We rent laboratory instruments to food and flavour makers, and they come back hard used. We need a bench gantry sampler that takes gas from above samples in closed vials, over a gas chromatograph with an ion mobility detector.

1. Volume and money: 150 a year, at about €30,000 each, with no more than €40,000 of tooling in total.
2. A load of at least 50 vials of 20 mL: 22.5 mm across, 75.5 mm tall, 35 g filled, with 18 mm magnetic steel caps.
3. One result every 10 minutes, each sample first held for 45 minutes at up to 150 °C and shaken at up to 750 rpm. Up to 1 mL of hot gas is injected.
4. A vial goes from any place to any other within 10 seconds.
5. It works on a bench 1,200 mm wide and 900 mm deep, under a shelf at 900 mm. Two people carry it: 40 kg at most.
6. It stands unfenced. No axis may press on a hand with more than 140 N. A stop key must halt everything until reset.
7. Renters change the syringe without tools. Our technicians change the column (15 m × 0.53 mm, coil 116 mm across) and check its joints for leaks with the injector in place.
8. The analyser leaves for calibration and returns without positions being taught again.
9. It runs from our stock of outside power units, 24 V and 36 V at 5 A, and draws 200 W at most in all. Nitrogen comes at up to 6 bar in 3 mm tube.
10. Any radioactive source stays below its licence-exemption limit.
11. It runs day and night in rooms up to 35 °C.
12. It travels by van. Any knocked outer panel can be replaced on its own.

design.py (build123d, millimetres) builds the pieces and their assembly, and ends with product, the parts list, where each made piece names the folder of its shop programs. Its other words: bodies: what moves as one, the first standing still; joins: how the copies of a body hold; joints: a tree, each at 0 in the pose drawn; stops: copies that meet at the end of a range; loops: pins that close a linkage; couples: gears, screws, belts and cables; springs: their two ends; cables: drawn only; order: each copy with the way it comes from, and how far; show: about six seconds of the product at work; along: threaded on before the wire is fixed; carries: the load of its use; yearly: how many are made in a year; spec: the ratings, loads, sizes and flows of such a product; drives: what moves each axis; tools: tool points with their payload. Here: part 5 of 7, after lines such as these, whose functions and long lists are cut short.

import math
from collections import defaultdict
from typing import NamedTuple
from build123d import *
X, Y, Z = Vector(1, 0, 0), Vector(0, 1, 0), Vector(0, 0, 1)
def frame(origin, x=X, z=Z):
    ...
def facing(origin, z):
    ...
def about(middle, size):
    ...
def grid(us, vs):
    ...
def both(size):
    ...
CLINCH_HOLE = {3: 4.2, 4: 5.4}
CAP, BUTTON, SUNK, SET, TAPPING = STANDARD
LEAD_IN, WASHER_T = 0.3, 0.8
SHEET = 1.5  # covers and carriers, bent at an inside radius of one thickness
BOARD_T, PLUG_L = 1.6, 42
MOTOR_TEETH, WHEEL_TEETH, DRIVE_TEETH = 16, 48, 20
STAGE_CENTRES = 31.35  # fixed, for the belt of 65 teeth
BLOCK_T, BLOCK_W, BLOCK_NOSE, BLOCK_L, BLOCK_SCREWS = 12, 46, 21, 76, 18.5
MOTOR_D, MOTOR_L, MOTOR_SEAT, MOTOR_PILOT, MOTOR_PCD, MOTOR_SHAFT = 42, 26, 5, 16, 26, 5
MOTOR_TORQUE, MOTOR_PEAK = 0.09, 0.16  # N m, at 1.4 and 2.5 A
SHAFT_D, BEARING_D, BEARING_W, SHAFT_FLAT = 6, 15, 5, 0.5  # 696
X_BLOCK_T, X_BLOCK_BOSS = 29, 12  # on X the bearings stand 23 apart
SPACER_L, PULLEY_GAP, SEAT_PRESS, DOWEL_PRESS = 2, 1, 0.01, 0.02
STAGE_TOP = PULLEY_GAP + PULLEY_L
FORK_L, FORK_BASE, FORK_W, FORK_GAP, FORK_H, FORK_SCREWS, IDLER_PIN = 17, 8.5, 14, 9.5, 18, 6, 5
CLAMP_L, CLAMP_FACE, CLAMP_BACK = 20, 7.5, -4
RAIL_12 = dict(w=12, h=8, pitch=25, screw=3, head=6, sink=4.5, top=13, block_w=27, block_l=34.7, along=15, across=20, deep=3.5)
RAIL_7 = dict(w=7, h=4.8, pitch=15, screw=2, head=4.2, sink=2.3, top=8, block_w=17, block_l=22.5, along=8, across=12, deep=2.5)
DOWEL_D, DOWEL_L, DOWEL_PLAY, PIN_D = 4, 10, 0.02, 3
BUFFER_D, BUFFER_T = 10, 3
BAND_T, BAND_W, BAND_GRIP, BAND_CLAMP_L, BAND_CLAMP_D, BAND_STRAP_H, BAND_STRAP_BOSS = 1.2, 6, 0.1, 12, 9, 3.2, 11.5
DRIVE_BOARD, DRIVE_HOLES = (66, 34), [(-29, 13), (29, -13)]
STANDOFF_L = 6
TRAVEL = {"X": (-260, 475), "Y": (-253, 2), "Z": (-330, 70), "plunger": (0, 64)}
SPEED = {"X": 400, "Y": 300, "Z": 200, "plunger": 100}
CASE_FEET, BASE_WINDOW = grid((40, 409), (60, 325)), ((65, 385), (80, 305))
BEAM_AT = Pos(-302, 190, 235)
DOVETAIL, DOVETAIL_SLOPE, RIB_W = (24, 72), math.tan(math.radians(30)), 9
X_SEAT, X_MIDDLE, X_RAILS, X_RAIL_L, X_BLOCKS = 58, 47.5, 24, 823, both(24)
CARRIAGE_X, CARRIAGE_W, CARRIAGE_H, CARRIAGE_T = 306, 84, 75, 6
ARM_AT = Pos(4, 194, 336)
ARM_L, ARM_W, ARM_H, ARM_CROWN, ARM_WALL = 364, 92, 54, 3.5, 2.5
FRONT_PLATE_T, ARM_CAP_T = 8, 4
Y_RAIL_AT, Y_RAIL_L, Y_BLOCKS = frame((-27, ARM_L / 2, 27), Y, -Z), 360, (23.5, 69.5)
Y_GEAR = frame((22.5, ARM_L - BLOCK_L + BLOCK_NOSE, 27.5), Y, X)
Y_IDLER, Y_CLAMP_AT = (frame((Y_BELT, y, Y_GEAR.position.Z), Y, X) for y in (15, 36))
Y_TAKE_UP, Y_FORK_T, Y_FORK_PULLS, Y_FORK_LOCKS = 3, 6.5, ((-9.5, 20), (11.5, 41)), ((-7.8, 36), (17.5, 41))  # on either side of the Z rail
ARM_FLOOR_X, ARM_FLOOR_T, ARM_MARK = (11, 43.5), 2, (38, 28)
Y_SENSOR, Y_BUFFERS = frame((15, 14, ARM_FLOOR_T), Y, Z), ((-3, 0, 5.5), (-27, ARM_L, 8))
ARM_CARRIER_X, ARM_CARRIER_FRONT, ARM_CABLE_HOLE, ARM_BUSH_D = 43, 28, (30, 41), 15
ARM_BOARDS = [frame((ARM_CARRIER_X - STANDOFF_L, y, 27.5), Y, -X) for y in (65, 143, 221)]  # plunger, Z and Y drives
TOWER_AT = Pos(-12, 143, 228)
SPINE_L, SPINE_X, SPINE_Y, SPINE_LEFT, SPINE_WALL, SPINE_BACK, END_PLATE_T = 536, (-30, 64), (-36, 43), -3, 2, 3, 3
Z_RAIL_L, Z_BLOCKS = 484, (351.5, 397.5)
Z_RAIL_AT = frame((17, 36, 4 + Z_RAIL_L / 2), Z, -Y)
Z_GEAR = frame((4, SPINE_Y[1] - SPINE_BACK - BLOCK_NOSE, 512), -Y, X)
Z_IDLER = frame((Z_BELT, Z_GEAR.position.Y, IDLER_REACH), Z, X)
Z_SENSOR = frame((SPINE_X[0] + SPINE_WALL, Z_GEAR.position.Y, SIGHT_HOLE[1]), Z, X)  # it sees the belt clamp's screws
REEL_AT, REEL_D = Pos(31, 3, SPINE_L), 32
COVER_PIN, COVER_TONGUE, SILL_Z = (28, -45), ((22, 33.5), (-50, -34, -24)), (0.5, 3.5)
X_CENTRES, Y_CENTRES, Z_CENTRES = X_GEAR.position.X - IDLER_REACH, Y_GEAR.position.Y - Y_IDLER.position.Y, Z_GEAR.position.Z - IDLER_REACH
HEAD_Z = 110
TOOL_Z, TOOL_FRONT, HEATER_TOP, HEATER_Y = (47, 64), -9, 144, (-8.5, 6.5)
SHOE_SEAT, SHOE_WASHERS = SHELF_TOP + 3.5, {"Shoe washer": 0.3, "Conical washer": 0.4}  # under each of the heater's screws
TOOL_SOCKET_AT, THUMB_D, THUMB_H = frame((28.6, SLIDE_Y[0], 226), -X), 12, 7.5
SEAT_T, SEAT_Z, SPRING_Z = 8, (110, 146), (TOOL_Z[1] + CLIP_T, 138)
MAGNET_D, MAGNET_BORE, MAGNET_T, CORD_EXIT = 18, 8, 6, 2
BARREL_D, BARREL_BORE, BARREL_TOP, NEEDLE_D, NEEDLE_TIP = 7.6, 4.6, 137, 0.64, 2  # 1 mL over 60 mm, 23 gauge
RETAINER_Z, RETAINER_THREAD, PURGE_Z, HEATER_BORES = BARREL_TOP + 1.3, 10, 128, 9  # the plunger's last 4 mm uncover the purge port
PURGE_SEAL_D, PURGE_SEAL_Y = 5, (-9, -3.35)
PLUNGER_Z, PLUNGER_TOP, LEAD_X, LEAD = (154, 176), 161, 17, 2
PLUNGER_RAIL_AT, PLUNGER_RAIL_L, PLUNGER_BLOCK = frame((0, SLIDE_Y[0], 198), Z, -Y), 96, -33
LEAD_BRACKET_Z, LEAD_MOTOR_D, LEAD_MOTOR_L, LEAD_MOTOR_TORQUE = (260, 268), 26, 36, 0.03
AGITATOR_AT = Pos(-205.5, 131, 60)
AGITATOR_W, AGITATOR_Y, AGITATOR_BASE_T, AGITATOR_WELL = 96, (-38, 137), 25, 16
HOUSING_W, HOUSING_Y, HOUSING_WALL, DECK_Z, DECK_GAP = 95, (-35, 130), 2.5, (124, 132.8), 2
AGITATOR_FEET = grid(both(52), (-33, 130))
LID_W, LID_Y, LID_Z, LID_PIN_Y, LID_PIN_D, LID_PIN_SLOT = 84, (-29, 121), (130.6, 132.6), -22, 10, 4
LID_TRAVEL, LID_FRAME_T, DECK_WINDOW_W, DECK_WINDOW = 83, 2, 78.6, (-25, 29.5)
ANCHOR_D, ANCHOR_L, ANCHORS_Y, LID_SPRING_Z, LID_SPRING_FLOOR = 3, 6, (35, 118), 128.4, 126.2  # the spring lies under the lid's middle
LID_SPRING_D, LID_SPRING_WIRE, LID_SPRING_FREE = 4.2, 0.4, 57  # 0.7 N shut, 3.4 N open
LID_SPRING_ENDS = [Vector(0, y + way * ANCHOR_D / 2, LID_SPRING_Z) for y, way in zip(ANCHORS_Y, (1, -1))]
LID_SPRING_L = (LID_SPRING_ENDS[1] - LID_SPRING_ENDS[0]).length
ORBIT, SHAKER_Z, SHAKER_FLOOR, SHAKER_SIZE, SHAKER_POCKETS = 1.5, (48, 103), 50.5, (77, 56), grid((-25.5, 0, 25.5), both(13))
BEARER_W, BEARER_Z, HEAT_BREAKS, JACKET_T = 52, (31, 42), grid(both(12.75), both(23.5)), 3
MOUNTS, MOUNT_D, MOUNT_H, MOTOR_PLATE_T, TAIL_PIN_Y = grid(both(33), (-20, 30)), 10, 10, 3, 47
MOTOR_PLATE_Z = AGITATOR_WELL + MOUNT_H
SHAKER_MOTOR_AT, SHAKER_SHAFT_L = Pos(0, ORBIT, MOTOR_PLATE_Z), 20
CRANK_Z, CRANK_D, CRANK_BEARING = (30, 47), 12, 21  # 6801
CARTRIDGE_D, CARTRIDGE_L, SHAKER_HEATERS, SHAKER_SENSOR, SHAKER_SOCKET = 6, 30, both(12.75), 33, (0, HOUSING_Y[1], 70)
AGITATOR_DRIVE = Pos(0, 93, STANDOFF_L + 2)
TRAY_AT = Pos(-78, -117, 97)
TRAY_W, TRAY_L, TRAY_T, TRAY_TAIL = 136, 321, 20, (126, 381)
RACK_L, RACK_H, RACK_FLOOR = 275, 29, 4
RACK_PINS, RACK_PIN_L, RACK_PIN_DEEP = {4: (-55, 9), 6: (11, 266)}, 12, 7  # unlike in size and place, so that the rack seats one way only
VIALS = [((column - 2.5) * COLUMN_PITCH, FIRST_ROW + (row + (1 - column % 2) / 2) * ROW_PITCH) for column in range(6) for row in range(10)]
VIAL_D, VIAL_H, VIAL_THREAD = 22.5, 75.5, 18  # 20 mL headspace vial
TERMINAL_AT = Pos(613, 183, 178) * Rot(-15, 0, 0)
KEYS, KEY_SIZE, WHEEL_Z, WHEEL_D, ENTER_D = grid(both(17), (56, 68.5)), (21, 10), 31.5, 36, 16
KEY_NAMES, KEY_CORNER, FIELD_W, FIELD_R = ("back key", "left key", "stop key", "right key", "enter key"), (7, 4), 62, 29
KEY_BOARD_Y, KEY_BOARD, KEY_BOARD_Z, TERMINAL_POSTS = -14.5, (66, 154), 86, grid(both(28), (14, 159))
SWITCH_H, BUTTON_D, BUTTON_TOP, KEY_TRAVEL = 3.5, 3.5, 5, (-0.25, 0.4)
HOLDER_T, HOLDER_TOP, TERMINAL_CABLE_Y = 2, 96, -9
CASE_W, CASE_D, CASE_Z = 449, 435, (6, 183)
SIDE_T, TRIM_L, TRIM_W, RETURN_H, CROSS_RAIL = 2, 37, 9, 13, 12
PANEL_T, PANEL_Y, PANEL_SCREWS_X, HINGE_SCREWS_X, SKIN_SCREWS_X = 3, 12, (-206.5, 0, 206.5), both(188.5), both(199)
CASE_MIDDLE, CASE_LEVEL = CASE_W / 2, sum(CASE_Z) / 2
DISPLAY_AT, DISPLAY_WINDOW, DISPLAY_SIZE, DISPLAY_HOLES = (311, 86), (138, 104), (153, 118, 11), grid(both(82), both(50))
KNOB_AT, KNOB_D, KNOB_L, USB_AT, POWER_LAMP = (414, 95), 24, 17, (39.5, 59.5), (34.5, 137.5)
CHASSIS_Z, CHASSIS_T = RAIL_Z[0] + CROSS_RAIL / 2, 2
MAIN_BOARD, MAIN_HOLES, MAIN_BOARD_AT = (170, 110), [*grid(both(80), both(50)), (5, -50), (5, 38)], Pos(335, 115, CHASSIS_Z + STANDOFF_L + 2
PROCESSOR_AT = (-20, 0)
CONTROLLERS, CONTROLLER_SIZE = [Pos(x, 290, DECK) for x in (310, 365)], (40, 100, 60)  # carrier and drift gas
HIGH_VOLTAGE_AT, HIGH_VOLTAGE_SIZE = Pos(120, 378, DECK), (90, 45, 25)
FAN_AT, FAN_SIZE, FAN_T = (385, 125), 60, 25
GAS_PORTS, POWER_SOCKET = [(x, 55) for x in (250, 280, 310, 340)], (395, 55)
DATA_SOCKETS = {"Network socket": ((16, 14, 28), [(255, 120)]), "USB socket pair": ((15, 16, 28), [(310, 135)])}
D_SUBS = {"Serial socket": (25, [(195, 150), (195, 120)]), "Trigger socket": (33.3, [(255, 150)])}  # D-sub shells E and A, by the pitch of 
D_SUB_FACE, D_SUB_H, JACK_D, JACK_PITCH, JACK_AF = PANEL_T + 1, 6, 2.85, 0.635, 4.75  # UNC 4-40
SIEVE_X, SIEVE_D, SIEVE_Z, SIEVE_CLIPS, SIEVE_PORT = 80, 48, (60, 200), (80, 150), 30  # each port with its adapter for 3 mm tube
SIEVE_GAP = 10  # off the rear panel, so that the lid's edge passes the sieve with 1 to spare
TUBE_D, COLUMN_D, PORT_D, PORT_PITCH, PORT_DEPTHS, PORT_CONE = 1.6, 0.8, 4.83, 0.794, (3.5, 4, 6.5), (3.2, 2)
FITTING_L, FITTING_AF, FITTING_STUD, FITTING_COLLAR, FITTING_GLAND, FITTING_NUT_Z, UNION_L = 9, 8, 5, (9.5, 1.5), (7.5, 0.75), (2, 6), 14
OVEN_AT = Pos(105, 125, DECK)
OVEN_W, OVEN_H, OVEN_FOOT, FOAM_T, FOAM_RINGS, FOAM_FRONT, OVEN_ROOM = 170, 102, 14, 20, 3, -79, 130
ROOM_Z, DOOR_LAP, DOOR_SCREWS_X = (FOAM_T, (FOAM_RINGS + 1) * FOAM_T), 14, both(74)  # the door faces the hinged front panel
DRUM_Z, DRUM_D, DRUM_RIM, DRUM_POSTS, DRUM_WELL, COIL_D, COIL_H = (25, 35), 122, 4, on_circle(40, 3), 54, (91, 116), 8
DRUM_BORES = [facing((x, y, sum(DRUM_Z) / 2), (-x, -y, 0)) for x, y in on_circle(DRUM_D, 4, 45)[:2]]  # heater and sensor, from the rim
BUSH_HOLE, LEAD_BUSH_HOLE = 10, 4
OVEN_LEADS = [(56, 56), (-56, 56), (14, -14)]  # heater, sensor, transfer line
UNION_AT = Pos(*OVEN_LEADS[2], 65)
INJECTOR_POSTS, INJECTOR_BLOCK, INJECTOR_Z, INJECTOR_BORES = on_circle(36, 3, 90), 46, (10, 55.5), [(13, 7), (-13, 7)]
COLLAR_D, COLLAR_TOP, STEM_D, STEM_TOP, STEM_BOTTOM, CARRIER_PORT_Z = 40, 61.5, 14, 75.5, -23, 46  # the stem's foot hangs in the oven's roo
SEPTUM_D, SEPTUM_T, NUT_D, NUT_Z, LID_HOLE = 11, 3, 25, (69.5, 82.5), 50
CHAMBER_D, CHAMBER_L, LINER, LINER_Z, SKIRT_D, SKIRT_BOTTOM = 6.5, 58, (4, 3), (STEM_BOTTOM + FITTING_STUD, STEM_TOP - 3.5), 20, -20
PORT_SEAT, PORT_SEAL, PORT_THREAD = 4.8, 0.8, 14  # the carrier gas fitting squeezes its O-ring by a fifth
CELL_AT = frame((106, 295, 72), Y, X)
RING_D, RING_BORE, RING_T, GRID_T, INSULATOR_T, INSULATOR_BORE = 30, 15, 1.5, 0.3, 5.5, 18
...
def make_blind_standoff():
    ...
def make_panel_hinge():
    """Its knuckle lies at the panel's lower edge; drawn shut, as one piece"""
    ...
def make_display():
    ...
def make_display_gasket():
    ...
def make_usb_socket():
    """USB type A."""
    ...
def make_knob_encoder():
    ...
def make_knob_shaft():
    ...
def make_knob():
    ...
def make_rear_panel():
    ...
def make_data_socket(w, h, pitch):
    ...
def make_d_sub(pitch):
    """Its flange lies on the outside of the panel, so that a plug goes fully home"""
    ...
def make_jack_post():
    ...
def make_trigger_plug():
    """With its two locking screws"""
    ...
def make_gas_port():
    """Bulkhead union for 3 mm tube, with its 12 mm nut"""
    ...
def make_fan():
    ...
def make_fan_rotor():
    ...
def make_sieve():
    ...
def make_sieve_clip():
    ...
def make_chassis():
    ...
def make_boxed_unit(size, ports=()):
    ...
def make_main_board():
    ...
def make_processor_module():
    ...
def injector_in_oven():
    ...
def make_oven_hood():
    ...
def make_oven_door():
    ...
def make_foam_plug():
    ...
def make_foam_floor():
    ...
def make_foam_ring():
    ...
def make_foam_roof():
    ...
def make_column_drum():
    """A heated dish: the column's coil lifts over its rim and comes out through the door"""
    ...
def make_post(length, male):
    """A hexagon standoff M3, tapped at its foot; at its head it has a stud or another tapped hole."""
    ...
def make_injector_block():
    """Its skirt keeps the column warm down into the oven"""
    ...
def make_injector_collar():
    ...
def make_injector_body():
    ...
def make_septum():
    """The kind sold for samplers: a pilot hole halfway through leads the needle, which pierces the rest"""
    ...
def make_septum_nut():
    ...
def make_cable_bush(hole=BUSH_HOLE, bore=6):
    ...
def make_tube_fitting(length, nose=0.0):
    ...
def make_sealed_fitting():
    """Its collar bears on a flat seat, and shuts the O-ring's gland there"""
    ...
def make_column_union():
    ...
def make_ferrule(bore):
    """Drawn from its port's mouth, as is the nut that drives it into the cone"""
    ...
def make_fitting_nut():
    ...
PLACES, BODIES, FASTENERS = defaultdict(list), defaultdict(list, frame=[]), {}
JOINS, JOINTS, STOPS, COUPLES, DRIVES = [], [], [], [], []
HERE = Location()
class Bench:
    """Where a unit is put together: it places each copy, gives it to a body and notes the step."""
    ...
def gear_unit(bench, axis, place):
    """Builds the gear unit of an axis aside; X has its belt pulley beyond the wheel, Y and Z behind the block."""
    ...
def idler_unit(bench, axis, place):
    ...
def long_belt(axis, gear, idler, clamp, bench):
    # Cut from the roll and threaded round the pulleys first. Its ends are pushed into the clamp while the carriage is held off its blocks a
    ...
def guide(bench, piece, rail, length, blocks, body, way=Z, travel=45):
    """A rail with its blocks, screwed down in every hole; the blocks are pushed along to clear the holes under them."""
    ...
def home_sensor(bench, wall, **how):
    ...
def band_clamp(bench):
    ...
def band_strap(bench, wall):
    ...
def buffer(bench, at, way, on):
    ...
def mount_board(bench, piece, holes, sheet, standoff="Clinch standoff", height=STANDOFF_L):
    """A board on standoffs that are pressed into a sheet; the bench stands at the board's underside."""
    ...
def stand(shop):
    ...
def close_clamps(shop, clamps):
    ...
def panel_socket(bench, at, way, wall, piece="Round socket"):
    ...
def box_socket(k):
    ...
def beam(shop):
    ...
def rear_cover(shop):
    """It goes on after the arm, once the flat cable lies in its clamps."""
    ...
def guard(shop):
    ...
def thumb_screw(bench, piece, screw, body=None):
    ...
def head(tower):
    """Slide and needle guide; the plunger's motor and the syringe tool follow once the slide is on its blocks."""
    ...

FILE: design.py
def syringe_tool(bench):
    """It is changed by hand from the front, with the slide run down: three thumb screws, a plug and the purge tube; with the plunger's carriage run up, it lifts off its pins."""
    tool, raised = bench.aside("syringe tool"), dict.fromkeys(BODIES["plunger"], [0, 0, TRAVEL["plunger"][1] / 2])
    bench.step([bench.copy("Tool socket", TOOL_SOCKET_AT), bench.copy("Tool plug", TOOL_SOCKET_AT)], -Y)
    bench.screw(TOOL_SOCKET_SCREW.moved(TOOL_SOCKET_AT))
    tool.put("Tool shoe")
    heater = tool.put("Syringe heater")
    seat = SHOE_SEAT
    for piece, t in SHOE_WASHERS.items():
        tool.put_all(piece, [facing((x, y, seat), -Z) for x, y, _ in HEATER_SCREWS.places], -Z, 10)
        seat -= t
    tool.screw(HEATER_SCREWS)
    tool.put("Syringe cartridge", Pos(-HEATER_BORES, 1, HEATER_TOP - 40), travel=45, join=(heater, "glue"))
    tool.put("Temperature sensor", Pos(HEATER_BORES, 3, HEATER_TOP - 20), join=(heater, "glue"))
    tool.step([tool.copy("Syringe barrel"), tool.copy("Syringe plunger", body="plunger")], travel=150)
    tool.put("Purge seal", facing((0, PURGE_SEAL_Y[0], PURGE_Z), Y), -Y, 10, join=(heater, "press"))
    tool.put("Syringe O-ring", Pos(0, 0, BARREL_TOP + 0.65))
    tool.put("Retainer")
    bench.bring(tool, path=[[0, 0, 10], [0, -70, 0]], aside=raised)
    thumb_screw(bench, "Tool thumb screw", TOOL_THUMB_SCREW)
    thumb_screw(bench, "Plunger thumb screw", PLUNGER_THUMB_SCREW, "plunger")


def plunger_drive(bench):
    unit = bench.aside("plunger drive")
    unit.put("Lead bracket")
    motor, screw, nut = unit.step([unit.copy("Plunger motor"), unit.copy("Lead screw", body="plunger motor"), unit.copy("Lead nut", body="plunger")], travel=115)
    unit.screw(LEAD_MOTOR_SCREWS)
    bench.bring(unit, path=[[0, 0, 20], [0, -60, 0]])
    bench.screw(LEAD_BRACKET_SCREWS)
    bench.screw(NUT_SET_SCREW, "plunger")
    COUPLES.append({"follows": "plunger motor", "drive": "plunger", "ratio": -360 / LEAD, "between": [screw, nut], "unit": True})
    newtons = round(LEAD_MOTOR_TORQUE * 2 * math.pi * 0.37 / LEAD * 1000)
    DRIVES.append({"joint": "plunger", "by": [motor, screw], "rated": newtons, "peak": 2 * newtons, "speed": SPEED["plunger"], "brake": False})


def tower(arm):
    unit = arm.at(ARM_IN_TOWER.inverse())
    spine = unit.aside("spine")
    spine.put("Spine")
    guide(spine.at(Z_RAIL_AT), "Z rail", RAIL_12, Z_RAIL_L, Z_BLOCKS_AT, "slide")
    home_sensor(spine.at(Z_SENSOR), SPINE_WALL, path=[[3, 0, 0], [0, -70, 0]])
    spine.put("Z band strap", Z_BAND_STRAPS[0], path=[[0, -20, 0], [-20, 0, 0], [0, -70, 0]])
    spine.screw(Z_STRAP_SCREWS[0])
    gear = gear_unit(spine, "Z", Z_GEAR)
    buffer(gear, (0, BLOCK_W / 2, -BLOCK_T / 2), Y, gear.block)
    spine.bring(gear, Z, 60)
    spine.screw(Z_GEAR_SCREWS)
    foot = spine.aside("tower foot")
    plate = foot.put("Tower foot")
    buffer(foot, (Z_RAIL_AT.position.X, 29.5, 0), Z, plate)
    foot.put("Flag pin", Pos(*COVER_PIN, -END_PLATE_T), join=(plate, "press"))
    idler = idler_unit(foot, "Z", Z_IDLER)
    foot.bring(idler)
    foot.screw(Z_FORK_SCREWS)
    foot.screw(Z_FORK_LOCK)
    spine.bring(foot, -Z)
    spine.screw(SPINE_SCREWS[0])
    spine.put("Lid pusher", way=-Z)
    spine.screw(PUSHER_SCREWS)
    top = spine.aside("tower top")
    top.put("Tower top")
    top.put("Balance reel", REEL_AT, -Z)
    top.screw(REEL_SCREWS.moved(REEL_AT))
    spine.bring(top)
    spine.screw(SPINE_SCREWS[1])
    unit.bring(spine, -Y)
    arm.screw(TOWER_SCREWS)
    slide = head(unit)
    long_belt("Z", gear, idler, slide.clamp, unit)
    unit.bring(slide, path=[[CLAMP_FACE, 0, 0], [0, -34, 0], [-25, 0, 0], [0, -70, 0]])
    on_slide = unit.at(Pos(0, 0, HEAD_Z), "slide")
    on_slide.screw(Z_BLOCK_SCREWS)
    plunger_drive(on_slide)
    syringe_tool(on_slide)
    unit.joint("Z", "slide", "arm", (0, 0, HEAD_Z), Z, "slide", range=TRAVEL["Z"])


def tower_cover(shop):
    unit = shop.aside("tower cover", TOWER_AT, "cover")
    cover = unit.put("Tower cover")
    unit.put("Heat sign", way=-Y, travel=10, join=(cover, "glue"))
    unit.put("Cover cap")
    for screws in COVER_CAP_SCREWS:
        unit.screw(screws)
    window = unit.put("Window", way=-Z, travel=250)
    unit.screw(WINDOW_SCREWS)
    unit.put_all("Window nut", [facing(p, Y) for p in WINDOW_SCREWS.at(WINDOW_SCREWS.grip)], Y, 10)
    unit.put("Window sill", way=-Z, join=(window, "glue"))
    shop.bring(unit, Z, SPINE_L + 20)
    unit.joint("cover", "slide", "arm", (0, 0, SPINE_L), range=(0, SPINE_L), lifts_off=True, comes_out=True)


def arm(shop):
    unit = shop.aside("arm", ARM_AT, "arm")
    unit.put("Y arm")
    guide(unit.at(Y_RAIL_AT), "Y rail", RAIL_12, Y_RAIL_L, Y_BLOCKS_AT, "carriage")
    front = unit.aside("arm front")
    plate = front.put("Arm front plate")
    buffer(front, Y_BUFFERS[0], Y, plate)
    front.put("Arm cable bush", facing((ARM_CABLE_HOLE[0], 0, ARM_CABLE_HOLE[1]), -Y), -Y, join=(plate, "press"))
    front.put_all("Dowel", [facing(p, Y) for p in TOWER_DOWELS], -Y, join=(plate, "press"))
    idler = idler_unit(front, "Y", Y_IDLER)
    front.bring(idler, Y)
    front.screw(Y_FORK_SCREWS)
    front.screw(Y_FORK_LOCK, travel=FRONT_PLATE_T + Y_TAKE_UP + 1)
    unit.bring(front, -Y)
    unit.screw(ARM_FRONT_SCREWS)
    back = unit.aside("arm back")
    buffer(back, Y_BUFFERS[1], -Y, back.put("Arm cap"))
    boards = back.aside("arm boards")
    carrier = boards.put("Arm carrier")
    boards.clinch(ARM_CARRIER_SCREWS, carrier, SHEET)
    for place in ARM_BOARDS:
        mount_board(boards.at(place), "Drive board", DRIVE_HOLES, carrier)
    gear = gear_unit(back, "Y", Y_GEAR)
    back.bring(gear, -Y)
    back.screw(Y_GEAR_SCREWS)
    back.bring(boards, X)
    back.screw(ARM_CARRIER_SCREWS)
    unit.bring(back, Y, ARM_L - ARM_CARRIER_FRONT + 10)
    unit.screw(ARM_CAP_SCREWS)
    unit.screw(ARM_CARRIER_LOCKS, travel=10)
    saddle = unit.aside("saddle", body="carriage")
    saddle.put("Saddle")
    saddle.put("Home flag", way=X)
    saddle.screw(Y_FLAG_SCREWS)
    clamp = saddle.put("Belt clamp", Y_CLAMP_AT, -X, 12)
    saddle.screw(CLAMP_SCREWS.moved(Y_CLAMP_AT))
    band_clamp(saddle.at(Y_BAND_CLAMP))
    long_belt("Y", gear, idler, clamp, unit)
    unit.bring(saddle, path=[[CLAMP_FACE, 0, 0], [0, 0, -45]])
    unit.screw(Y_BLOCK_SCREWS, "carriage")
    floor = unit.aside("arm floor")
    floor.put("Arm floor")
    home_sensor(floor.at(Y_SENSOR), ARM_FLOOR_T)
    band_strap(floor.at(Y_BAND_STRAP), ARM_FLOOR_T)
    unit.bring(floor, -Z)
    unit.screw(ARM_FLOOR_SCREWS)
    upright = unit.aside("upright", CARRIAGE_IN_ARM, "carriage")
    upright.put_all("Dowel", [facing(p + Z * 3, -Z) for p in TOP_DOWELS], join=(upright.put("Upright"), "press"))
    unit.bring(upright, -Z)
    for screws in SADDLE_SCREWS:
        unit.screw(screws.moved(CARRIAGE_IN_ARM), "carriage")
    unit.joint("Y", "slide", "carriage", (Y_RAIL_AT.position.X, Y_BLOCKS[0], Y_RAIL_AT.position.Z), Y, "arm", range=TRAVEL["Y"])
    tower(unit)
    return unit


def hang(shop, unit, clamps):
    shop.bring(unit, path=[[0, 5 * DOVETAIL_SLOPE, -5], [0, 0, -3], [0, -420, 0]])
    close_clamps(shop, clamps)


def module_clamps(unit, places):
    for place, side in places:
        unit.put("Module clamp", place)
        unit.screw(side_screws(side).moved(place))
    return [unit.origin * place for place, _ in places]

def agitator(shop):
    unit = shop.aside("agitator", AGITATOR_AT)
    base = unit.put("Agitator base")
    unit.put_all("Agitator foot", [Pos(x, y, 0) for x, y in AGITATOR_FEET], -Z, 10, join=(base, "glue"))
    mount_board(unit.at(AGITATOR_DRIVE), "Drive board", DRIVE_HOLES, base, "Tall clinch standoff", STANDOFF_L + 2)
    unit.put_all("Rubber mount", [Pos(x, y, AGITATOR_WELL) for x, y in MOUNTS])
    drive = unit.aside("agitator drive")
    plate = drive.put("Motor plate")
    drive.put("Tail pin", Pos(0, TAIL_PIN_Y, MOTOR_PLATE_Z), join=(plate, "press"))
    motor = drive.step([drive.copy("Agitator motor", SHAKER_MOTOR_AT), drive.copy("Agitator motor shaft", SHAKER_MOTOR_AT * Rot(0, 0, 180), "agitator")], -Z)
    drive.screw(SHAKER_MOTOR_SCREWS)
    unit.bring(drive)
    unit.screw(MOUNT_SCREWS)
    shaker = unit.aside("shaker", body="shaker")
    bearer, races = shaker.put("Shaker bearer"), []
    for z in (BEARER_Z[0] + BEARING_W, BEARER_Z[0]):
        outer, inner = shaker.step([shaker.copy("Crank bearing outer", Pos(0, 0, z)), shaker.copy("Crank bearing inner", Pos(0, 0, z), "agitator")], -Z)
        JOINS.append([outer, bearer, "press"])
        races.append(inner)
    crank = shaker.put("Eccentric", way=-Z, body="agitator")
    JOINS.extend([inner, crank, "press"] for inner in races)
    shaker.put("Shaker tail", way=Y)
    shaker.screw(TAIL_SCREWS)
    shaker.put_all("Heat break", [Pos(x, y, BEARER_Z[1]) for x, y in HEAT_BREAKS])
    heated = shaker.aside("shaker block")
    block = heated.put("Shaker block")
    heated.put_all("Agitator cartridge", [Pos(x, 0, SHAKER_Z[0]) for x in SHAKER_HEATERS], -Z, 35, join=(block, "glue"))
    heated.put("Temperature sensor", Pos(SHAKER_SENSOR, 0, SHAKER_Z[0]), -Z, join=(block, "glue"))
    heated.put("Shaker jacket", travel=60, join=(block, "glue"))
    shaker.bring(heated)
    shaker.screw(BEARER_SCREWS)
    unit.bring(shaker)
    unit.screw(CRANK_SCREW, "agitator")
    housing = unit.aside("agitator housing")
    housing.put("Agitator housing")
    panel_socket(housing, SHAKER_SOCKET, Y, HOUSING_WALL)
    unit.bring(housing, Z, 90)
    for side in both(1):
        unit.put("Agitator cheek", Pos(side * CHEEK_X, 0, 0), X * side)
    unit.screw(CHEEK_SCREWS)
    top = unit.aside("agitator top")
    top.put("Spring anchor", Pos(0, ANCHORS_Y[0], DECK_Z[0]), join=(top.put("Agitator deck"), "press"))
    top.put("Lid spring", facing(LID_SPRING_ENDS[0], Y))
    lid = top.aside("agitator lid", body="lid")
    lid.put("Spring anchor", facing((0, ANCHORS_Y[1], LID_Z[1]), -Z), -Z, join=(lid.put("Agitator lid"), "press"))
    lid.put("Lid pin", Pos(0, LID_PIN_Y, LID_Z[1]))
    lid.screw(LID_PIN_SCREW)
    lid.put("Lid plate")
    lid.screw(LID_PLATE_SCREWS)
    top.bring(lid)
    top.put("Lid frame", travel=35)
    top.screw(LID_FRAME_SCREWS)
    unit.bring(top, Z, 55)
    for screws in DECK_SCREWS:
        unit.screw(screws)
    hang(shop, unit, module_clamps(unit, AGITATOR_CLAMPS))
    unit.joint("agitator", "hinge", "frame", SHAKER_MOTOR_AT.position)
    unit.joint("shaker", "hinge", "agitator", (0, 0, BEARER_Z[0]))
    unit.joint("lid", "slide", "frame", (0, 0, LID_Z[0]), Y, range=(0, LID_TRAVEL))
    DRIVES.append({"joint": "agitator", "by": motor, "rated": MOTOR_TORQUE, "peak": MOTOR_PEAK, "speed": 750 * 6, "brake": False})


def tray(shop):
    unit = shop.aside("tray holder", TRAY_AT)
    holder = unit.put("Tray holder")
    for piece, at in zip(("Rack pin", "Rear rack pin"), RACK_PINS.values()):
        unit.put(piece, Pos(*at, TRAY_T - RACK_PIN_DEEP), join=(holder, "press"))
    for side, screws in zip(both(1), TRAY_SCREWS):
        unit.put("Tray hanger", Pos(side * HANGER_X, 0, 0), X * side)
        unit.screw(screws)
    hang(shop, unit, module_clamps(unit, TRAY_CLAMPS))
    loaded = shop.aside("loaded rack", TRAY_AT * Pos(0, 0, TRAY_T))
    rack = loaded.put("Rack", join=(holder, "rests"))
    loaded.put_all("Vial", [Pos(x, y, RACK_FLOOR) for x, y in VIALS], join=(rack, "rests"))
    loaded.put_all("Vial cap", [Pos(x, y, RACK_FLOOR + VIAL_H) for x, y in VIALS], travel=10)
    shop.bring(loaded, path=[[0, 0, 6], [0, -300, 0]])


def terminal(shop):
    unit = shop.aside("terminal", TERMINAL_AT, "terminal")
    shell = unit.put("Terminal front")
    unit.put("Terminal display", way=Y, join=(shell, "glue"))
    inside = unit.aside("key board")
    board = inside.put("Key board", KEY_BOARD_AT)
    for name, (x, z), piece in zip(KEY_NAMES, (*KEYS, (0, WHEEL_Z)), ("Back key", "Key", "Stop key", "Key", "Enter key")):
        at = inside.at(frame((x, KEY_BOARD_Y, z), X, -Y))
        kind = "Stop switch" if piece == "Stop key" else "Key switch"
        switch, button = at.step([at.copy(kind), at.copy(f"{kind} button", body=name)])
        JOINS.append([switch, board, "solder"])
        if piece == "Enter key":
            stator, rotor = at.step([at.copy("Wheel encoder"), at.copy("Wheel encoder ring", Pos(0, 0, 0.5), "wheel")])
            JOINS.append([stator, board, "solder"])
        key = at.put(piece, body=name, join=(button, "glue"))
        # The switch's own dome returns the key and stops it at 0; the range above 0 is the play under the key's rim
        at.joint(name, "slide", "terminal", range=KEY_TRAVEL, holds_by="hand")
        STOPS.extend({"joint": name, "at": end, "between": pair} for end, pair in zip(KEY_TRAVEL, ([button, switch], [key, "Scroll wheel-1" if piece == "Enter key" else shell])))
    inside.put("Scroll wheel", WHEEL_AT, -Y, body="wheel", join=(rotor, "glue"))
    unit.bring(inside, Y)
    unit.put("Bend relief", Pos(0, TERMINAL_CABLE_Y, 0), Y)
    unit.put("Terminal back", way=Y)
    unit.screw(TERMINAL_SCREWS)
    shop.bring(unit, turned_by(TERMINAL_AT, Z), 130)
    unit.joint("terminal", "slide", "frame", range=(0, HOLDER_TOP), lifts_off=True, comes_out=True)
    unit.joint("wheel", "hinge", "terminal", WHEEL_AT.position, Y)


def drift_stack(unit):
    """Electrodes, insulators and O-rings, dropped between the sleeves from the collector up; it gives the electrodes that the divider joins."""

    def drop(piece, z, place=HERE):
        return unit.put(piece, Pos(0, 0, z) * place, -Z, z - SPRING_END + 35)

    tabs = []
    for kind, z in zip(STACK[::-1], STACK_Z[::-1]):
        top = z + STACK_T[kind]
        if tabs:
            drop("Cell O-ring", top + INSULATOR_T - GLAND / 2)
            drop("Insulator", top)
        drop("Cell O-ring", top + GLAND / 2)
        tabs.insert(0, (drop("Drift ring", z) if kind == "ring" else drop("Ion grid", top - GRID_T), top))
        if kind == "gate":  # the pulsed grid is turned over, so that its tab lies clear of the divider
            drop("Gate spacer", z + GRID_T)
            drop("Gate O-ring", z + GRID_T + GATE_GAP / 2)
            drop("Ion grid", z + GRID_T, Rot(0, 180, 0))
    drop("Cell O-ring", -GLAND / 2)
    return tabs


def divider(unit, tabs):
    links = [("Gate resistor" if STACK[k + 1] == "gate" else "Divider resistor", k, -3) for k in range(len(STACK) - 1)]
    for piece, k, lane in [*links, ("Aperture capacitor", len(STACK) - 2, 3)]:
        part = unit.at(Rot(0, 0, TAB_ANGLE)).put(piece, Pos(0, lane, tabs[k][1]), X, 10)
        JOINS.extend([part, tab, "solder"] for tab, _ in tabs[k : k + 2])


def sealed_fitting(bench):
    bench.put("Fitting O-ring", Pos(0, 0, -FITTING_GLAND[1] / 2), travel=10)
    bench.put("Tube fitting", travel=10)


def tie_nuts(unit, washer, t, z, way, travel):
    unit.put_all(washer, [facing((x, y, z), way) for x, y in TIE_RODS], way, travel)
    unit.put_all("Tie nut", [facing(Vector(x, y, z) + way * t, way) for x, y in TIE_RODS], way, travel)


def drift_cell(bench):
    """It is built standing on its collector. The stack is centred and clamped first, then the divider is soldered, and the shield goes over it last."""
    unit, rods_end = bench.aside("drift cell", CELL_AT), CELL_L + FLANGE_T + CELL_BRACKET_T
    end = unit.at(COLLECTOR)
    flange = end.put("Collector flange")
    end.put("Faraday plate", join=(end.put("Collector bush", join=(flange, "press")), "press"))
    port = end.at(facing(DRIFT_GAS_PORT, X))
    sealed_fitting(port)
    for piece in ("Tube ferrule", "Fitting nut"):
        port.put(piece, Pos(0, 0, FITTING_L), travel=10)
    unit.put("Cell bracket", CELL_BRACKETS[1])
    unit.put_all("Tie rod", [Pos(x, y, rods_end + 5) for x, y in TIE_RODS], -Z)
    tie_nuts(unit, "Spring washer", WASHER_T, rods_end, Z, 10)
    unit.put_all("Rod sleeve", [Pos(x, y, CELL_L - SLEEVE_L) for x, y in TIE_RODS], -Z, TIE_ROD_L)
    tabs = drift_stack(unit)
    unit.put("Tritium source", Pos(0, 0, -SOURCE_L), -Z, 80)
    unit.put("Inlet flange", way=-Z, travel=80)
    unit.put("Inlet fitting", facing((0, 0, INLET_END), -Z), -Z)
    unit.put_all("Cell spring", [Pos(x, y, SPRING_END) for x, y in TIE_RODS], -Z, 50)
    tie_nuts(unit, "Spring plate", SPRING_PLATE_T, SPRING_END, -Z, 30)
    divider(unit, tabs)
    shield = unit.put("Cell shield", way=-Z, travel=TIE_ROD_L)
    unit.put("Cell heater", Pos(0, 0, SPRING_END + 6), -Z, TIE_ROD_L, join=(shield, "glue"))
    bracket = unit.put("Cell bracket", CELL_BRACKETS[0], -Z)
    unit.put_all("Lead bush", [facing((x, y, CELL_END - CELL_BRACKET_T), -Z) for x, y in HIGH_VOLTAGE_HOLES], -Z, 10, join=(bracket, "press"))
    tie_nuts(unit, "Spring washer", WASHER_T, CELL_END - CELL_BRACKET_T, -Z, 25)
    bench.bring(unit)
    for place in CELL_BRACKETS:
        bench.screw(CELL_SCREWS.moved(CELL_AT * place))
    top = bench.at(AMPLIFIER_AT)
    top.put_all("Amplifier post", [facing((x, y, 0), -Z) for x, y in AMPLIFIER_HOLES])
    top.put("Amplifier board")
    top.put_all("Can post", [facing((x, y, BOARD_T + CAN_POST), -Z) for x, y in AMPLIFIER_HOLES])
    top.put("Cable bush", Pos(*AMPLIFIER_PLUG, BOARD_T + CAN_POST + CAN_T), join=(top.put("Amplifier can", travel=35), "press"))
    top.screw(CAN_SCREWS)
    bench.put("Transfer line", travel=45, join=(f"Cable bush-{len(OVEN_LEADS)}", "press"))


def oven(bench):
    unit = bench.at(OVEN_AT)
    unit.put_all("Drum post", [Pos(x, y, 0) for x, y in DRUM_POSTS])
    unit.screw(DRUM_SCREWS[0])
    unit.put("Foam floor")
    drum = unit.put("Column drum")
    unit.screw(DRUM_SCREWS[1])
    for piece, place in zip(("Analyser cartridge", "Temperature sensor"), DRUM_BORES):
        unit.at(place).put(piece, way=-Z, travel=35, join=(drum, "glue"))
    for layer in range(FOAM_RINGS):
        unit.put("Foam ring", Pos(0, 0, ROOM_Z[0] + layer * FOAM_T), travel=45)
    unit.put("Foam roof", Pos(0, 0, ROOM_Z[1]))
    hood = unit.aside("oven hood")
    sheet = hood.put("Oven hood")
    hood.clinch(DOOR_SCREWS, sheet, SHEET)
    hood.put_all("Cable bush", [Pos(x, y, OVEN_H) for x, y in OVEN_LEADS], join=(sheet, "press"))
    injector = hood.aside("injector", injector_in_oven())
    block = injector.put("Injector block")
    injector.put("Analyser cartridge", Pos(*INJECTOR_BORES[0], INJECTOR_Z[0]), -Z, 35, join=(block, "glue"))
    injector.put("Temperature sensor", Pos(*INJECTOR_BORES[1], INJECTOR_Z[0]), -Z, join=(block, "glue"))
    injector.put("Injector collar")
    body = injector.put("Injector body", travel=90)
    injector.put("Port O-ring", facing((0, PORT_SEAT + PORT_SEAL / 2, CARRIER_PORT_Z), Y), Y, 25)
    injector.put("Carrier fitting", facing((0, INJECTOR_BLOCK / 2, CARRIER_PORT_Z), Y), Y, 20)
    injector.screw(STEM_SCREW)
    sealed_fitting(injector.at(facing((0, 0, STEM_BOTTOM), -Z)))
    seat = STEM_TOP - SEPTUM_T + 1
    ring = injector.put("Liner O-ring", Pos(0, 0, seat - CHAMBER_L + 0.75), travel=65, join=(body, "press"))
    injector.put("Liner", Pos(0, 0, LINER_Z[0]), travel=100, join=(ring, "press"))
    injector.put("Septum", Pos(0, 0, seat))
    injector.put("Septum nut")
    injector.put_all("Injector post", [Pos(x, y, 0) for x, y in INJECTOR_POSTS], -Z)
    hood.bring(injector)
    hood.at(injector_in_oven()).screw(INJECTOR_SCREWS)
    unit.bring(hood, Z, OVEN_H + 10)
    unit.screw(HOOD_SCREWS)


def column(bench):
    """Through the oven's door, as at every change of column: all three nuts hang free in the room, for a spanner and a leak check."""
    unit, door = bench.at(OVEN_AT), [0, -OVEN_W, 0]
    from_below = lambda drop: {"path": [[0, 0, -drop], door]}
    unit.put("Fitting nut", UNION_AT * Pos(0, 0, UNION_L / 2), **from_below(16))
    unit.put("Tube ferrule", UNION_AT * Pos(0, 0, UNION_L / 2), join=("Transfer line-1", "crimp"), **from_below(6))
    unit.put("Column union", UNION_AT, **from_below(9))
    unit.put("Column", Pos(0, 0, DRUM_Z[1]), join=("Column drum-1", "rests"), path=[[0, 0, DRUM_RIM + 1], door])
    mouths = [facing(p, -Z) for p in (injector_in_oven().position + Z * (STEM_BOTTOM - FITTING_L), UNION_AT.position - Z * UNION_L / 2)]
    for piece in ("Column ferrule", "Fitting nut"):
        unit.put_all(piece, mouths, **from_below(8))
    shut = unit.aside("oven door")
    shut.put("Foam plug", way=Y, join=(shut.put("Oven door"), "glue"))
    unit.bring(shut, -Y)
    unit.screw(DOOR_SCREWS)


def chassis(case):
    unit = case.aside("chassis")
    plate = unit.put("Chassis")
    for place in CHASSIS_RAILS:
        unit.put("Cross rail", place, -Z)
        unit.screw(skin_screws(SUNK, CHASSIS_T, -1).moved(place))
    unit.clinch(HOOD_SCREWS.moved(OVEN_AT), plate, CHASSIS_T)
    for screws in CELL_MOUNTS:
        unit.clinch(screws, plate, CHASSIS_T)
        unit.put_all("Rubber mount", [Pos(p) for p in screws.places])
    unit.put_all("Tall clinch standoff", [MAIN_BOARD_AT * Pos(x, y, -STANDOFF_L - 2) for x, y in MAIN_HOLES], -Z, 10, join=(plate, "press"))
    board = unit.aside("main board", MAIN_BOARD_AT)
    board.put("Processor module", Pos(*PROCESSOR_AT, BOARD_T), join=(board.put("Main board"), "solder"))
    unit.bring(board)
    unit.screw(board_screws(MAIN_HOLES).moved(MAIN_BOARD_AT))
    oven(unit)
    drift_cell(unit)
    column(unit)
    for piece, place, size in (*(("Pressure controller", place, CONTROLLER_SIZE) for place in CONTROLLERS), ("High-voltage module", HIGH_VOLTAGE_AT, HIGH_VOLTAGE_SIZE)):
        unit.put(piece, place)
        unit.screw(unit_screws(size).moved(place))
    case.bring(unit, Z, 60)
    for place in CROSS_RAILS[:4:2]:
        case.screw(skin_screws(BUTTON, CHASSIS_T, -1).moved(place))


def front_panel(case):
    unit = case.aside("front panel")
    panel = unit.put("Front panel")
    unit.put_all("Blind standoff", [facing(p, Y) for p in front_studs()], Y, 10, join=(panel, "press"))
    unit.put("Display gasket", on_front(*DISPLAY_AT), Y, join=(panel, "glue"))
    for piece, at, screws in (("Display", DISPLAY_AT, DISPLAY_SCREWS), ("USB socket", USB_AT, USB_SCREWS)):
        unit.put(piece, on_front(*at), Y)
        unit.screw(screws.moved(on_front(*at)))
    unit.put("Lamp", on_front(*POWER_LAMP) * Pos(0, 0, -1), Y, join=(panel, "glue"))
    knob = unit.at(on_front(*KNOB_AT))
    knob.step([knob.copy("Knob encoder"), knob.copy("Knob encoder shaft", body="knob")], -Z)
    knob.put("Encoder nut", Pos(0, 0, PANEL_T))
    knob.put("Knob", body="knob")
    knob.screw(Screws(SET, 3, 8, [(0, -9.5, 12)], Y, 0), "knob")
    knob.joint("knob", "hinge", "frame")
    case.bring(unit, -Y)
    case.screw(panel_screws(PANEL_SCREWS_X).moved(CROSS_RAILS[1]))
    case.put_all("Panel hinge", [CROSS_RAILS[0] * Pos(x, -CROSS_RAIL / 2 - PANEL_T, 1.5) for x in HINGES_X], -Y)
    case.screw(HINGE_SCREWS.moved(CROSS_RAILS[0]))


def rear_panel(case):
    unit = case.aside("rear panel")
    panel = unit.put("Rear panel")
    for z in SIEVE_CLIPS:
        unit.clinch(CLIP_SCREW.moved(on_back(SIEVE_X, z)), panel, PANEL_T)
    outside = CASE_D - PANEL_Y + PANEL_T
    for x, z in (*GAS_PORTS, POWER_SOCKET):
        panel_socket(unit, (x, outside, z), Y, PANEL_T, "Analyser supply socket" if (x, z) == POWER_SOCKET else "Gas port")
    for piece, ((_, _, pitch), places) in DATA_SOCKETS.items():
        for at in places:
            unit.put(piece, on_back(*at), -Y)
            unit.screw(socket_screws(pitch).moved(on_back(*at)))
    for piece, (pitch, places) in D_SUBS.items():
        for at in places:
            socket = unit.at(on_back(*at))
            socket.put(piece)
            socket.put_all("Jack post", [Pos(x, 0, D_SUB_FACE) * Rot(0, 0, 30) for x in about(0, pitch)], travel=12)
            socket.put_all("Jack nut", [Pos(x, 0, -1.6) * Rot(0, 0, 30) for x in about(0, pitch)], -Z, 12)
    fan = unit.at(on_back(*FAN_AT))
    fan.step([fan.copy("Fan"), fan.copy("Fan rotor", body="fan")], -Z)
    fan.screw(FAN_SCREWS)
    fan.joint("fan", "hinge", "frame")
    for z in SIEVE_CLIPS:
        JOINS.append([unit.put("Sieve clip", on_back(SIEVE_X, z), Y), "Molecular sieve-1", "clamp"])
        unit.screw(CLIP_SCREW.moved(on_back(SIEVE_X, z)))
    unit.put("Molecular sieve", Pos(SIEVE_X, outside + SIEVE_GAP + SIEVE_D / 2, SIEVE_Z[0]), travel=170)
    case.bring(unit, Y)
    for place in CROSS_RAILS[2:4]:
        case.screw(panel_screws(PANEL_SCREWS_X).moved(place))


def analyser(shop):
    case = shop.aside("analyser")
    case.put("Case side", frame((SHEET, CASE_D / 2, CASE_LEVEL)))
    case.put_all("Cross rail", CROSS_RAILS[:4:2], X)
    case.put("Case side", frame((CASE_W - SHEET, CASE_D / 2, CASE_LEVEL), -X, -Z), X)

    def screw_rails(places):
        for screws in RAIL_END_SCREWS:
            moved = [screws.moved(place) for place in places]
            for way in (X, -X):
                if ends := [m.places[0] for m in moved if m.way == way]:
                    case.screw(screws._replace(places=ends, way=way))

    screw_rails(CROSS_RAILS[:4:2])
    chassis(case)
    upper = [CROSS_RAILS[k] for k in (1, 3, 4)]
    case.put_all("Cross rail", upper)
    screw_rails(upper + CHASSIS_RAILS)
    front_panel(case)
    rear_panel(case)
    floor = case.aside("case floor")
    floor.clinch(CASE_FOOT_SCREWS, floor.put("Case floor"), SHEET)
    floor.put_all("Case foot", [Pos(x, y, 0) for x, y in CASE_FEET], -Z)
    floor.screw(CASE_FOOT_SCREWS)
    case.bring(floor, -Z)
    for place in CROSS_RAILS[:4:2]:
        case.screw(skin_screws(BUTTON, SHEET).moved(place))
    case.put("Case lid", travel=40)
    case.screw(skin_screws(BUTTON, SHEET).moved(CROSS_RAILS[4]))
    for (x, across), (y, along) in grid(zip((0, CASE_W), (1, -1)), list(zip((0, CASE_D), (1, -1)))):
        corner = frame((x, y, CASE_LEVEL), X * across, Z * (across * along))
        case.put("Corner trim", corner, Y * -along, 45)
        case.screw(TRIM_SCREWS.moved(corner))
    shop.bring(case, Z, 240)


def build():
    shop = Bench("product")
    base, clamps = stand(shop)
    analyser(shop)
    JOINS.extend([f"Case foot-{k}", base, "rests"] for k in range(1, 5))
    for place in CASE_LOCKS:
        shop.at(place).screw(CASE_LOCK_PIN)
    shop.bring(beam(shop), path=[[0, -5 * DOVETAIL_SLOPE, 5], [0, 0, 60]])
    close_clamps(shop, clamps)
    agitator(shop)
    tray(shop)
    shop.bring(arm(shop), path=[[0, 3.5, 0], [0, 0, 130]])
    shop.at(BEAM_AT * Pos(CARRIAGE_X, 0, 0), "carriage").screw(UPRIGHT_SCREWS)
    rear_cover(shop)
    tower_cover(shop)
    guard(shop)
    terminal(shop)
    for piece, place in (("Terminal plug", box_socket(0)), ("Round plug", box_socket(2)), ("Signal plug", box_socket(3)), ("Round plug", AGITATOR_AT * facing(SHAKER_SOCKET, Y))):
        shop.put(piece, place, Y, 12)
    shop.put("Trigger plug", on_back(*D_SUBS["Trigger socket"][1][0]), Y, 12)
    return shop.steps


def copies(name, piece):
    return [place * piece for place in PLACES[name]]


ORDER = build()
FASTENERS["Cap screw M3x20"].update(material="stainless steel 304", finish="stainless steel")  # four of them cross the agitator's heat break

if __name__ == "__main__":
    assembly = Compound(children=[
        *copies("Gear block", make_gear_block()),  # Gear block
        *copies("X gear block", make_gear_block(long=True)),  # X gear block
        *copies("Output shaft", make_output_shaft()),  # Output shaft
        *copies("X output shaft", make_x_output_shaft()),  # X output shaft
        *copies("Shaft bearing outer", make_bearing_ring(BEARING_D, SHAFT_D, False)),  # Shaft bearing outer
        *copies("Shaft bearing inner", make_bearing_ring(BEARING_D, SHAFT_D, True)),  # Shaft bearing inner
        *copies("Shaft spacer", make_ring(8, SHAFT_D + 0.1, SPACER_L)),  # Shaft spacer
        *copies("Bearing spacer", make_ring(8, SHAFT_D + 0.1, X_BLOCK_T - 2 * BEARING_W - 1)),  # Bearing spacer
        *copies("Servo motor", make_motor()),  # Servo motor
        *copies("Servo motor shaft", make_motor_shaft(MOTOR_SEAT + STAGE_TOP, 15)),  # Servo motor shaft
        *copies("Motor pulley", make_pulley(MOTOR_TEETH, MOTOR_SHAFT, 13, 13)),  # Motor pulley
        *copies("Belt wheel", make_pulley(WHEEL_TEETH, SHAFT_D, 18, 33)),  # Belt wheel
        *copies("Drive pulley", make_pulley(DRIVE_TEETH, SHAFT_D, 16, 16)),  # Drive pulley
        *copies("Stage belt", make_belt(WHEEL_TEETH, MOTOR_TEETH, STAGE_CENTRES)),  # Stage belt
        *copies("Idler fork", make_idler_fork()),  # Idler fork
        *copies("Y idler fork", make_y_idler_fork()),  # Y idler fork
        *copies("Idler", make_idler()),  # Idler
        *copies("Idler sleeve", make_ring(7, IDLER_PIN, FORK_GAP)),  # Idler sleeve
        *copies("Idler pin", make_dowel(IDLER_PIN, FORK_W)),  # Idler pin
        *copies("Belt clamp", make_belt_clamp()),  # Belt clamp
        *copies("Band clamp", make_band_clamp()),  # Band clamp
        *copies("Band strap", make_band_strap()),  # Band strap
        *copies("Z band strap", make_z_band_strap()),  # Z band strap
        *copies("Guide block", make_guide_block(RAIL_12)),  # Guide block
        *copies("Home sensor", make_home_sensor()),  # Home sensor
        *copies("Home flag", make_home_flag()),  # Home flag
        *copies("Flag bolt", make_hexagon_bolt(4, 8, 7, 2.8)),  # Flag bolt
        *copies("Flag nut", make_nut(4, 7, 2)),  # Flag nut
        *copies("Flag pin", make_dowel(PIN_D, DOWEL_L)),  # Flag pin
        *copies("Dowel", make_dowel(DOWEL_D, DOWEL_L)),  # Dowel
        *copies("End buffer", make_rubber_foot(BUFFER_D, BUFFER_T)),  # End buffer
        *copies("Drive board", make_drive_board()),  # Drive board
        *copies("Clinch standoff", make_ring(CLINCH_HOLE[3], 3, STANDOFF_L)),  # Clinch standoff
        *copies("Clinch nut M3", make_clinch_nut(3, 6.3, 1.5)),  # Clinch nut M3
        *copies("Clinch nut M4", make_clinch_nut(4, 7.9, 2)),  # Clinch nut M4
        *copies("Round socket", make_round_socket("Round")),  # Round socket
        *copies("Terminal socket", make_round_socket("Terminal")),  # Terminal socket
        *copies("Signal socket", make_round_socket("Signal")),  # Signal socket
        *copies("Supply socket", make_round_socket("Supply")),  # Supply socket
        *copies("Analyser supply socket", make_round_socket("Analyser supply")),  # Analyser supply socket
        *copies("Round plug", make_round_plug("Round")),  # Round plug
        *copies("Terminal plug", make_round_plug("Terminal")),  # Terminal plug
        *copies("Signal plug", make_round_plug("Signal")),  # Signal plug
        *copies("Socket nut", make_nut(12, 15, 3)),  # Socket nut
        *copies("Lamp", make_led()),  # Lamp

        *copies("Baseplate", make_baseplate()),  # Baseplate
        *copies("Case lock", make_case_lock()),  # Case lock
        *copies("Foot", make_foot()),  # Foot
        *copies("Leg", make_leg()),  # Leg
        *copies("Leg clamp", make_leg_clamp()),  # Leg clamp
        *copies("Module clamp", make_module_clamp()),  # Module clamp
        *copies("Clamp jaw", make_clamp_jaw()),  # Clamp jaw
        *copies("X beam", make_x_beam()),  # X beam
        *copies("Left cap", make_left_cap()),  # Left cap
        *copies("Right cap", make_right_cap()),  # Right cap
        *copies("Type plate", make_type_plate()),  # Type plate
        *copies("Rear cover", make_rear_cover()),  # Rear cover
        *copies("Upper cover", make_upper_cover()),  # Upper cover
        *copies("Slot bar", make_slot_bar()),  # Slot bar
        *copies("Socket box", make_socket_box()),  # Socket box
        *copies("Purge regulator", make_purge_regulator()),  # Purge regulator
        *copies("Beam carrier", make_beam_carrier()),  # Beam carrier
        *copies("Controller board", make_controller_board()),  # Controller board
        *copies("X rail", make_rail(RAIL_12, X_RAIL_L)),  # X rail
        *copies("X belt", make_belt(DRIVE_TEETH, DRIVE_TEETH, X_CENTRES)),  # X belt
        *copies("X carriage", make_x_carriage()),  # X carriage
        *copies("Upright", make_upright()),  # Upright
        *copies("Guard bracket", make_guard_bracket()),  # Guard bracket
        *copies("Guard", make_guard()),  # Guard
        *copies("Guard washer", make_ring(9, 4.3, WASHER_T)),  # Guard washer
        *copies("Spring washer", make_ring(7.6, 4.1, WASHER_T)),  # Spring washer
        *copies("Y arm", make_y_arm()),  # Y arm
        *copies("Arm floor", make_arm_floor()),  # Arm floor
        *copies("Arm front plate", make_arm_front_plate()),  # Arm front plate
        *copies("Arm cable bush", make_ring(ARM_BUSH_D + 0.1, 13, FRONT_PLATE_T + SPINE_BACK)),  # Arm cable bush
        *copies("Arm cap", make_arm_cap()),  # Arm cap
        *copies("Saddle", make_saddle()),  # Saddle
        *copies("Arm carrier", make_arm_carrier()),  # Arm carrier
        *copies("Y rail", make_rail(RAIL_12, Y_RAIL_L)),  # Y rail
        *copies("Y belt", make_belt(DRIVE_TEETH, DRIVE_TEETH, Y_CENTRES)),  # Y belt
        *copies("Spine", make_spine()),  # Spine
        *copies("Tower foot", make_tower_foot()),  # Tower foot
        *copies("Lid pusher", make_lid_pusher()),  # Lid pusher
        *copies("Tower top", make_tower_top()),  # Tower top
        *copies("Balance reel", make_balance_reel()),  # Balance reel
        *copies("Tower cover", make_tower_cover()),  # Tower cover
        *copies("Cover cap", make_cover_cap()),  # Cover cap
        *copies("Window", make_window()),  # Window
        *copies("Window sill", make_window_sill()),  # Window sill
        *copies("Window nut", make_nut(2, 4, 1.6)),  # Window nut
        *copies("Heat sign", make_heat_sign()),  # Heat sign
        *copies("Z rail", make_rail(RAIL_12, Z_RAIL_L)),  # Z rail
        *copies("Z belt", make_belt(DRIVE_TEETH, DRIVE_TEETH, Z_CENTRES)),  # Z belt
        *copies("Z slide", make_z_slide()),  # Z slide
        *copies("Cord clip", make_cord_clip()),  # Cord clip
        *copies("Tool base", make_tool_base()),  # Tool base
        *copies("Tool shoe", make_tool_shoe()),  # Tool shoe
        *copies("Shoe washer", make_ring(5, 2.2, SHOE_WASHERS["Shoe washer"])),  # Shoe washer
        *copies("Conical washer", make_ring(5, 2.2, SHOE_WASHERS["Conical washer"])),  # Conical washer
        *copies("Tool thumb screw", make_thumb_screw(TOOL_THUMB_SCREW.length)),  # Tool thumb screw
        *copies("Plunger thumb screw", make_thumb_screw(PLUNGER_THUMB_SCREW.length)),  # Plunger thumb screw
        *copies("Tool socket", make_tool_socket()),  # Tool socket
        *copies("Tool plug", make_tool_plug()),  # Tool plug
        *copies("Syringe heater", make_syringe_heater()),  # Syringe heater
        *copies("Syringe cartridge", make_disc(4, 40)),  # Syringe cartridge
        *copies("Temperature sensor", make_disc(3, 20)),  # Temperature sensor
        *copies("Syringe barrel", make_syringe_barrel()),  # Syringe barrel
        *copies("Syringe plunger", make_syringe_plunger()),  # Syringe plunger
        *copies("Syringe O-ring", make_o_ring(5, 1.5)),  # Syringe O-ring
        *copies("Purge seal", make_ring(PURGE_SEAL_D + 0.1, BAND_T - 0.05, PURGE_SEAL_Y[1] - PURGE_SEAL_Y[0])),  # Purge seal
        *copies("Retainer", make_retainer()),  # Retainer
        *copies("Needle guide", make_needle_guide()),  # Needle guide
        *copies("Vial magnet", make_ring(MAGNET_D, MAGNET_BORE, MAGNET_T)),  # Vial magnet
        *copies("Guide rod", make_guide_rod()),  # Guide rod
        *copies("E-clip", make_e_clip()),  # E-clip
        *copies("Guide spring", make_ring(5.2, 4.2, SPRING_Z[1] - SPRING_Z[0])),  # Guide spring
        *copies("Spring seat", make_spring_seat()),  # Spring seat
        *copies("Plunger rail", make_rail(RAIL_7, PLUNGER_RAIL_L)),  # Plunger rail
        *copies("Plunger guide block", make_guide_block(RAIL_7)),  # Plunger guide block
        *copies("Plunger carriage", make_plunger_carriage()),  # Plunger carriage
        *copies("Lead bracket", make_lead_bracket()),  # Lead bracket
        *copies("Plunger motor", make_lead_motor()),  # Plunger motor
        *copies("Lead screw", make_lead_screw()),  # Lead screw
        *copies("Lead nut", make_lead_nut()),  # Lead nut
        *copies("Agitator base", make_agitator_base()),  # Agitator base
        *copies("Agitator foot", make_rubber_foot(6, 2)),  # Agitator foot
        *copies("Agitator cheek", make_agitator_cheek()),  # Agitator cheek
        *copies("Agitator housing", make_agitator_housing()),  # Agitator housing
        *copies("Agitator deck", make_agitator_deck()),  # Agitator deck
        *copies("Lid frame", make_lid_frame()),  # Lid frame
        *copies("Agitator lid", make_agitator_lid()),  # Agitator lid
        *copies("Lid plate", make_lid_plate()),  # Lid plate
        *copies("Lid pin", make_lid_pin()),  # Lid pin
        *copies("Spring anchor", make_spring_anchor()),  # Spring anchor
        *copies("Lid spring", make_ring(LID_SPRING_D, LID_SPRING_D - 2 * LID_SPRING_WIRE, LID_SPRING_L)),  # Lid spring
        *copies("Rubber mount", make_rubber_mount()),  # Rubber mount
        *copies("Motor plate", make_motor_plate()),  # Motor plate
        *copies("Tail pin", make_dowel(5, 20)),  # Tail pin
        *copies("Agitator motor", make_motor()),  # Agitator motor
        *copies("Agitator motor shaft", make_motor_shaft(SHAKER_SHAFT_L, 14)),  # Agitator motor shaft
        *copies("Eccentric", make_eccentric()),  # Eccentric
        *copies("Crank bearing outer", make_bearing_ring(CRANK_BEARING, CRANK_D, False)),  # Crank bearing outer
        *copies("Crank bearing inner", make_bearing_ring(CRANK_BEARING, CRANK_D, True)),  # Crank bearing inner
        *copies("Shaker bearer", make_shaker_bearer()),  # Shaker bearer
        *copies("Heat break", make_ring(6, 3.2, SHAKER_Z[0] - BEARER_Z[1])),  # Heat break
        *copies("Shaker block", make_shaker_block()),  # Shaker block
        *copies("Shaker jacket", make_shaker_jacket()),  # Shaker jacket
        *copies("Shaker tail", make_shaker_tail()),  # Shaker tail
        *copies("Agitator cartridge", make_disc(CARTRIDGE_D, CARTRIDGE_L)),  # Agitator cartridge
        *copies("Tray hanger", make_tray_hanger()),  # Tray hanger
        *copies("Tray holder", make_tray_holder()),  # Tray holder
        *copies("Rack pin", make_dowel(4, RACK_PIN_L)),  # Rack pin
        *copies("Rear rack pin", make_dowel(6, RACK_PIN_L)),  # Rear rack pin
        *copies("Rack", make_rack()),  # Rack
        *copies("Vial", make_vial()),  # Vial
        *copies("Vial cap", make_vial_cap()),  # Vial cap
        *copies("Terminal front", make_terminal_front()),  # Terminal front
        *copies("Terminal back", make_terminal_back()),  # Terminal back
        *copies("Terminal display", make_terminal_display()),  # Terminal display
        *copies("Key board", make_key_board()),  # Key board
        *copies("Key switch", make_key_switch()),  # Key switch
        *copies("Key switch button", make_key_button()),  # Key switch button
        *copies("Stop switch", make_key_switch()),  # Stop switch
        *copies("Stop switch button", make_key_button()),  # Stop switch button
        *copies("Key", make_key()),  # Key
        *copies("Back key", make_key(1)),  # Back key
        *copies("Stop key", make_key(-1)),  # Stop key
        *copies("Enter key", make_enter_key()),  # Enter key
        *copies("Scroll wheel", make_scroll_wheel()),  # Scroll wheel
        *copies("Wheel encoder", make_ring(30, 22.2, 4)),  # Wheel encoder
        *copies("Wheel encoder ring", make_ring(22, 17, 6)),  # Wheel encoder ring
        *copies("Bend relief", make_bend_relief()),  # Bend relief
        *copies("Terminal holder", make_terminal_holder()),  # Terminal holder
        *copies("Cross rail", make_cross_rail()),  # Cross rail
        *copies("Case side", make_case_side()),  # Case side
        *copies("Corner trim", make_corner_trim()),  # Corner trim
        *copies("Case lid", make_case_lid()),  # Case lid
        *copies("Case floor", make_case_floor()),  # Case floor
        *copies("Case foot", make_case_foot()),  # Case foot
        *copies("Front panel", make_front_panel()),  # Front panel
        *copies("Blind standoff", make_blind_standoff()),  # Blind standoff
        *copies("Panel hinge", make_panel_hinge()),  # Panel hinge
        *copies("Display", make_display()),  # Display
        *copies("Display gasket", make_display_gasket()),  # Display gasket
        *copies("USB socket", make_usb_socket()),  # USB socket
        *copies("Knob encoder", make_knob_encoder()),  # Knob encoder
        *copies("Knob encoder shaft", make_knob_shaft()),  # Knob encoder shaft
        *copies("Encoder nut", make_nut(7, 10, 2)),  # Encoder nut
        *copies("Knob", make_knob()),  # Knob
        *copies("Rear panel", make_rear_panel()),  # Rear panel
        *copies("Serial socket", make_d_sub(D_SUBS["Serial socket"][0])),  # Serial socket
        *copies("Trigger socket", make_d_sub(D_SUBS["Trigger socket"][0])),  # Trigger socket
        *copies("Trigger plug", make_trigger_plug()),  # Trigger plug
        *copies("Jack post", make_jack_post()),  # Jack post
        *copies("Jack nut", make_nut(JACK_D, JACK_AF, 1.6)),  # Jack nut
        *copies("Network socket", make_data_socket(*DATA_SOCKETS["Network socket"][0])),  # Network socket
        *copies("USB socket pair", make_data_socket(*DATA_SOCKETS["USB socket pair"][0])),  # USB socket pair
        *copies("Gas port", make_gas_port()),  # Gas port
        *copies("Fan", make_fan()),  # Fan
        *copies("Fan rotor", make_fan_rotor()),  # Fan rotor
        *copies("Molecular sieve", make_sieve()),  # Molecular sieve
        *copies("Sieve clip", make_sieve_clip()),  # Sieve clip
        *copies("Chassis", make_chassis()),  # Chassis
        *copies("Tall clinch standoff", make_ring(CLINCH_HOLE[3], 3, STANDOFF_L + 2)),  # Tall clinch standoff
        *copies("Main board", make_main_board()),  # Main board
        *copies("Processor module", make_processor_module()),  # Processor module
        *copies("Pressure controller", make_boxed_unit(CONTROLLER_SIZE, both(1))),  # Pressure controller
        *copies("High-voltage module", make_boxed_unit(HIGH_VOLTAGE_SIZE)),  # High-voltage module
        *copies("Oven hood", make_oven_hood()),  # Oven hood
        *copies("Oven door", make_oven_door()),  # Oven door
        *copies("Foam plug", make_foam_plug()),  # Foam plug
        *copies("Foam floor", make_foam_floor()),  # Foam floor
        *copies("Foam ring", make_foam_ring()),  # Foam ring
        *copies("Foam roof", make_foam_roof()),  # Foam roof
        *copies("Column drum", make_column_drum()),  # Column drum
        *copies("Column", make_ring(COIL_D[1], COIL_D[0], COIL_H)),  # Column
        *copies("Drum post", make_post(DRUM_Z[0], False)),  # Drum post
        *copies("Injector post", make_post(INJECTOR_Z[0], True)),  # Injector post
        *copies("Amplifier post", make_post(AMPLIFIER_POST, True)),  # Amplifier post
        *copies("Can post", make_post(CAN_POST, True)),  # Can post
        *copies("Analyser cartridge", make_disc(CARTRIDGE_D, CARTRIDGE_L)),  # Analyser cartridge
        *copies("Injector block", make_injector_block()),  # Injector block
        *copies("Injector collar", make_injector_collar()),  # Injector collar
        *copies("Injector body", make_injector_body()),  # Injector body
        *copies("Liner", make_ring(*LINER, LINER_Z[1] - LINER_Z[0])),  # Liner
        *copies("Liner O-ring", make_o_ring(LINER[0], 1.5)),  # Liner O-ring
        *copies("Port O-ring", make_o_ring(2, 1)),  # Port O-ring
        *copies("Septum", make_septum()),  # Septum
        *copies("Septum nut", make_septum_nut()),  # Septum nut
        *copies("Cable bush", make_cable_bush()),  # Cable bush
        *copies("Lead bush", make_cable_bush(LEAD_BUSH_HOLE, 2)),  # Lead bush
        *copies("Inlet fitting", make_tube_fitting(INLET_THREAD)),  # Inlet fitting
        *copies("Tube fitting", make_sealed_fitting()),  # Tube fitting
        *copies("Fitting O-ring", make_o_ring(5, 1)),  # Fitting O-ring
        *copies("Fitting nut", make_fitting_nut()),  # Fitting nut
        *copies("Tube ferrule", make_ferrule(TUBE_D)),  # Tube ferrule
        *copies("Column ferrule", make_ferrule(COLUMN_D)),  # Column ferrule
        *copies("Column union", make_column_union()),  # Column union
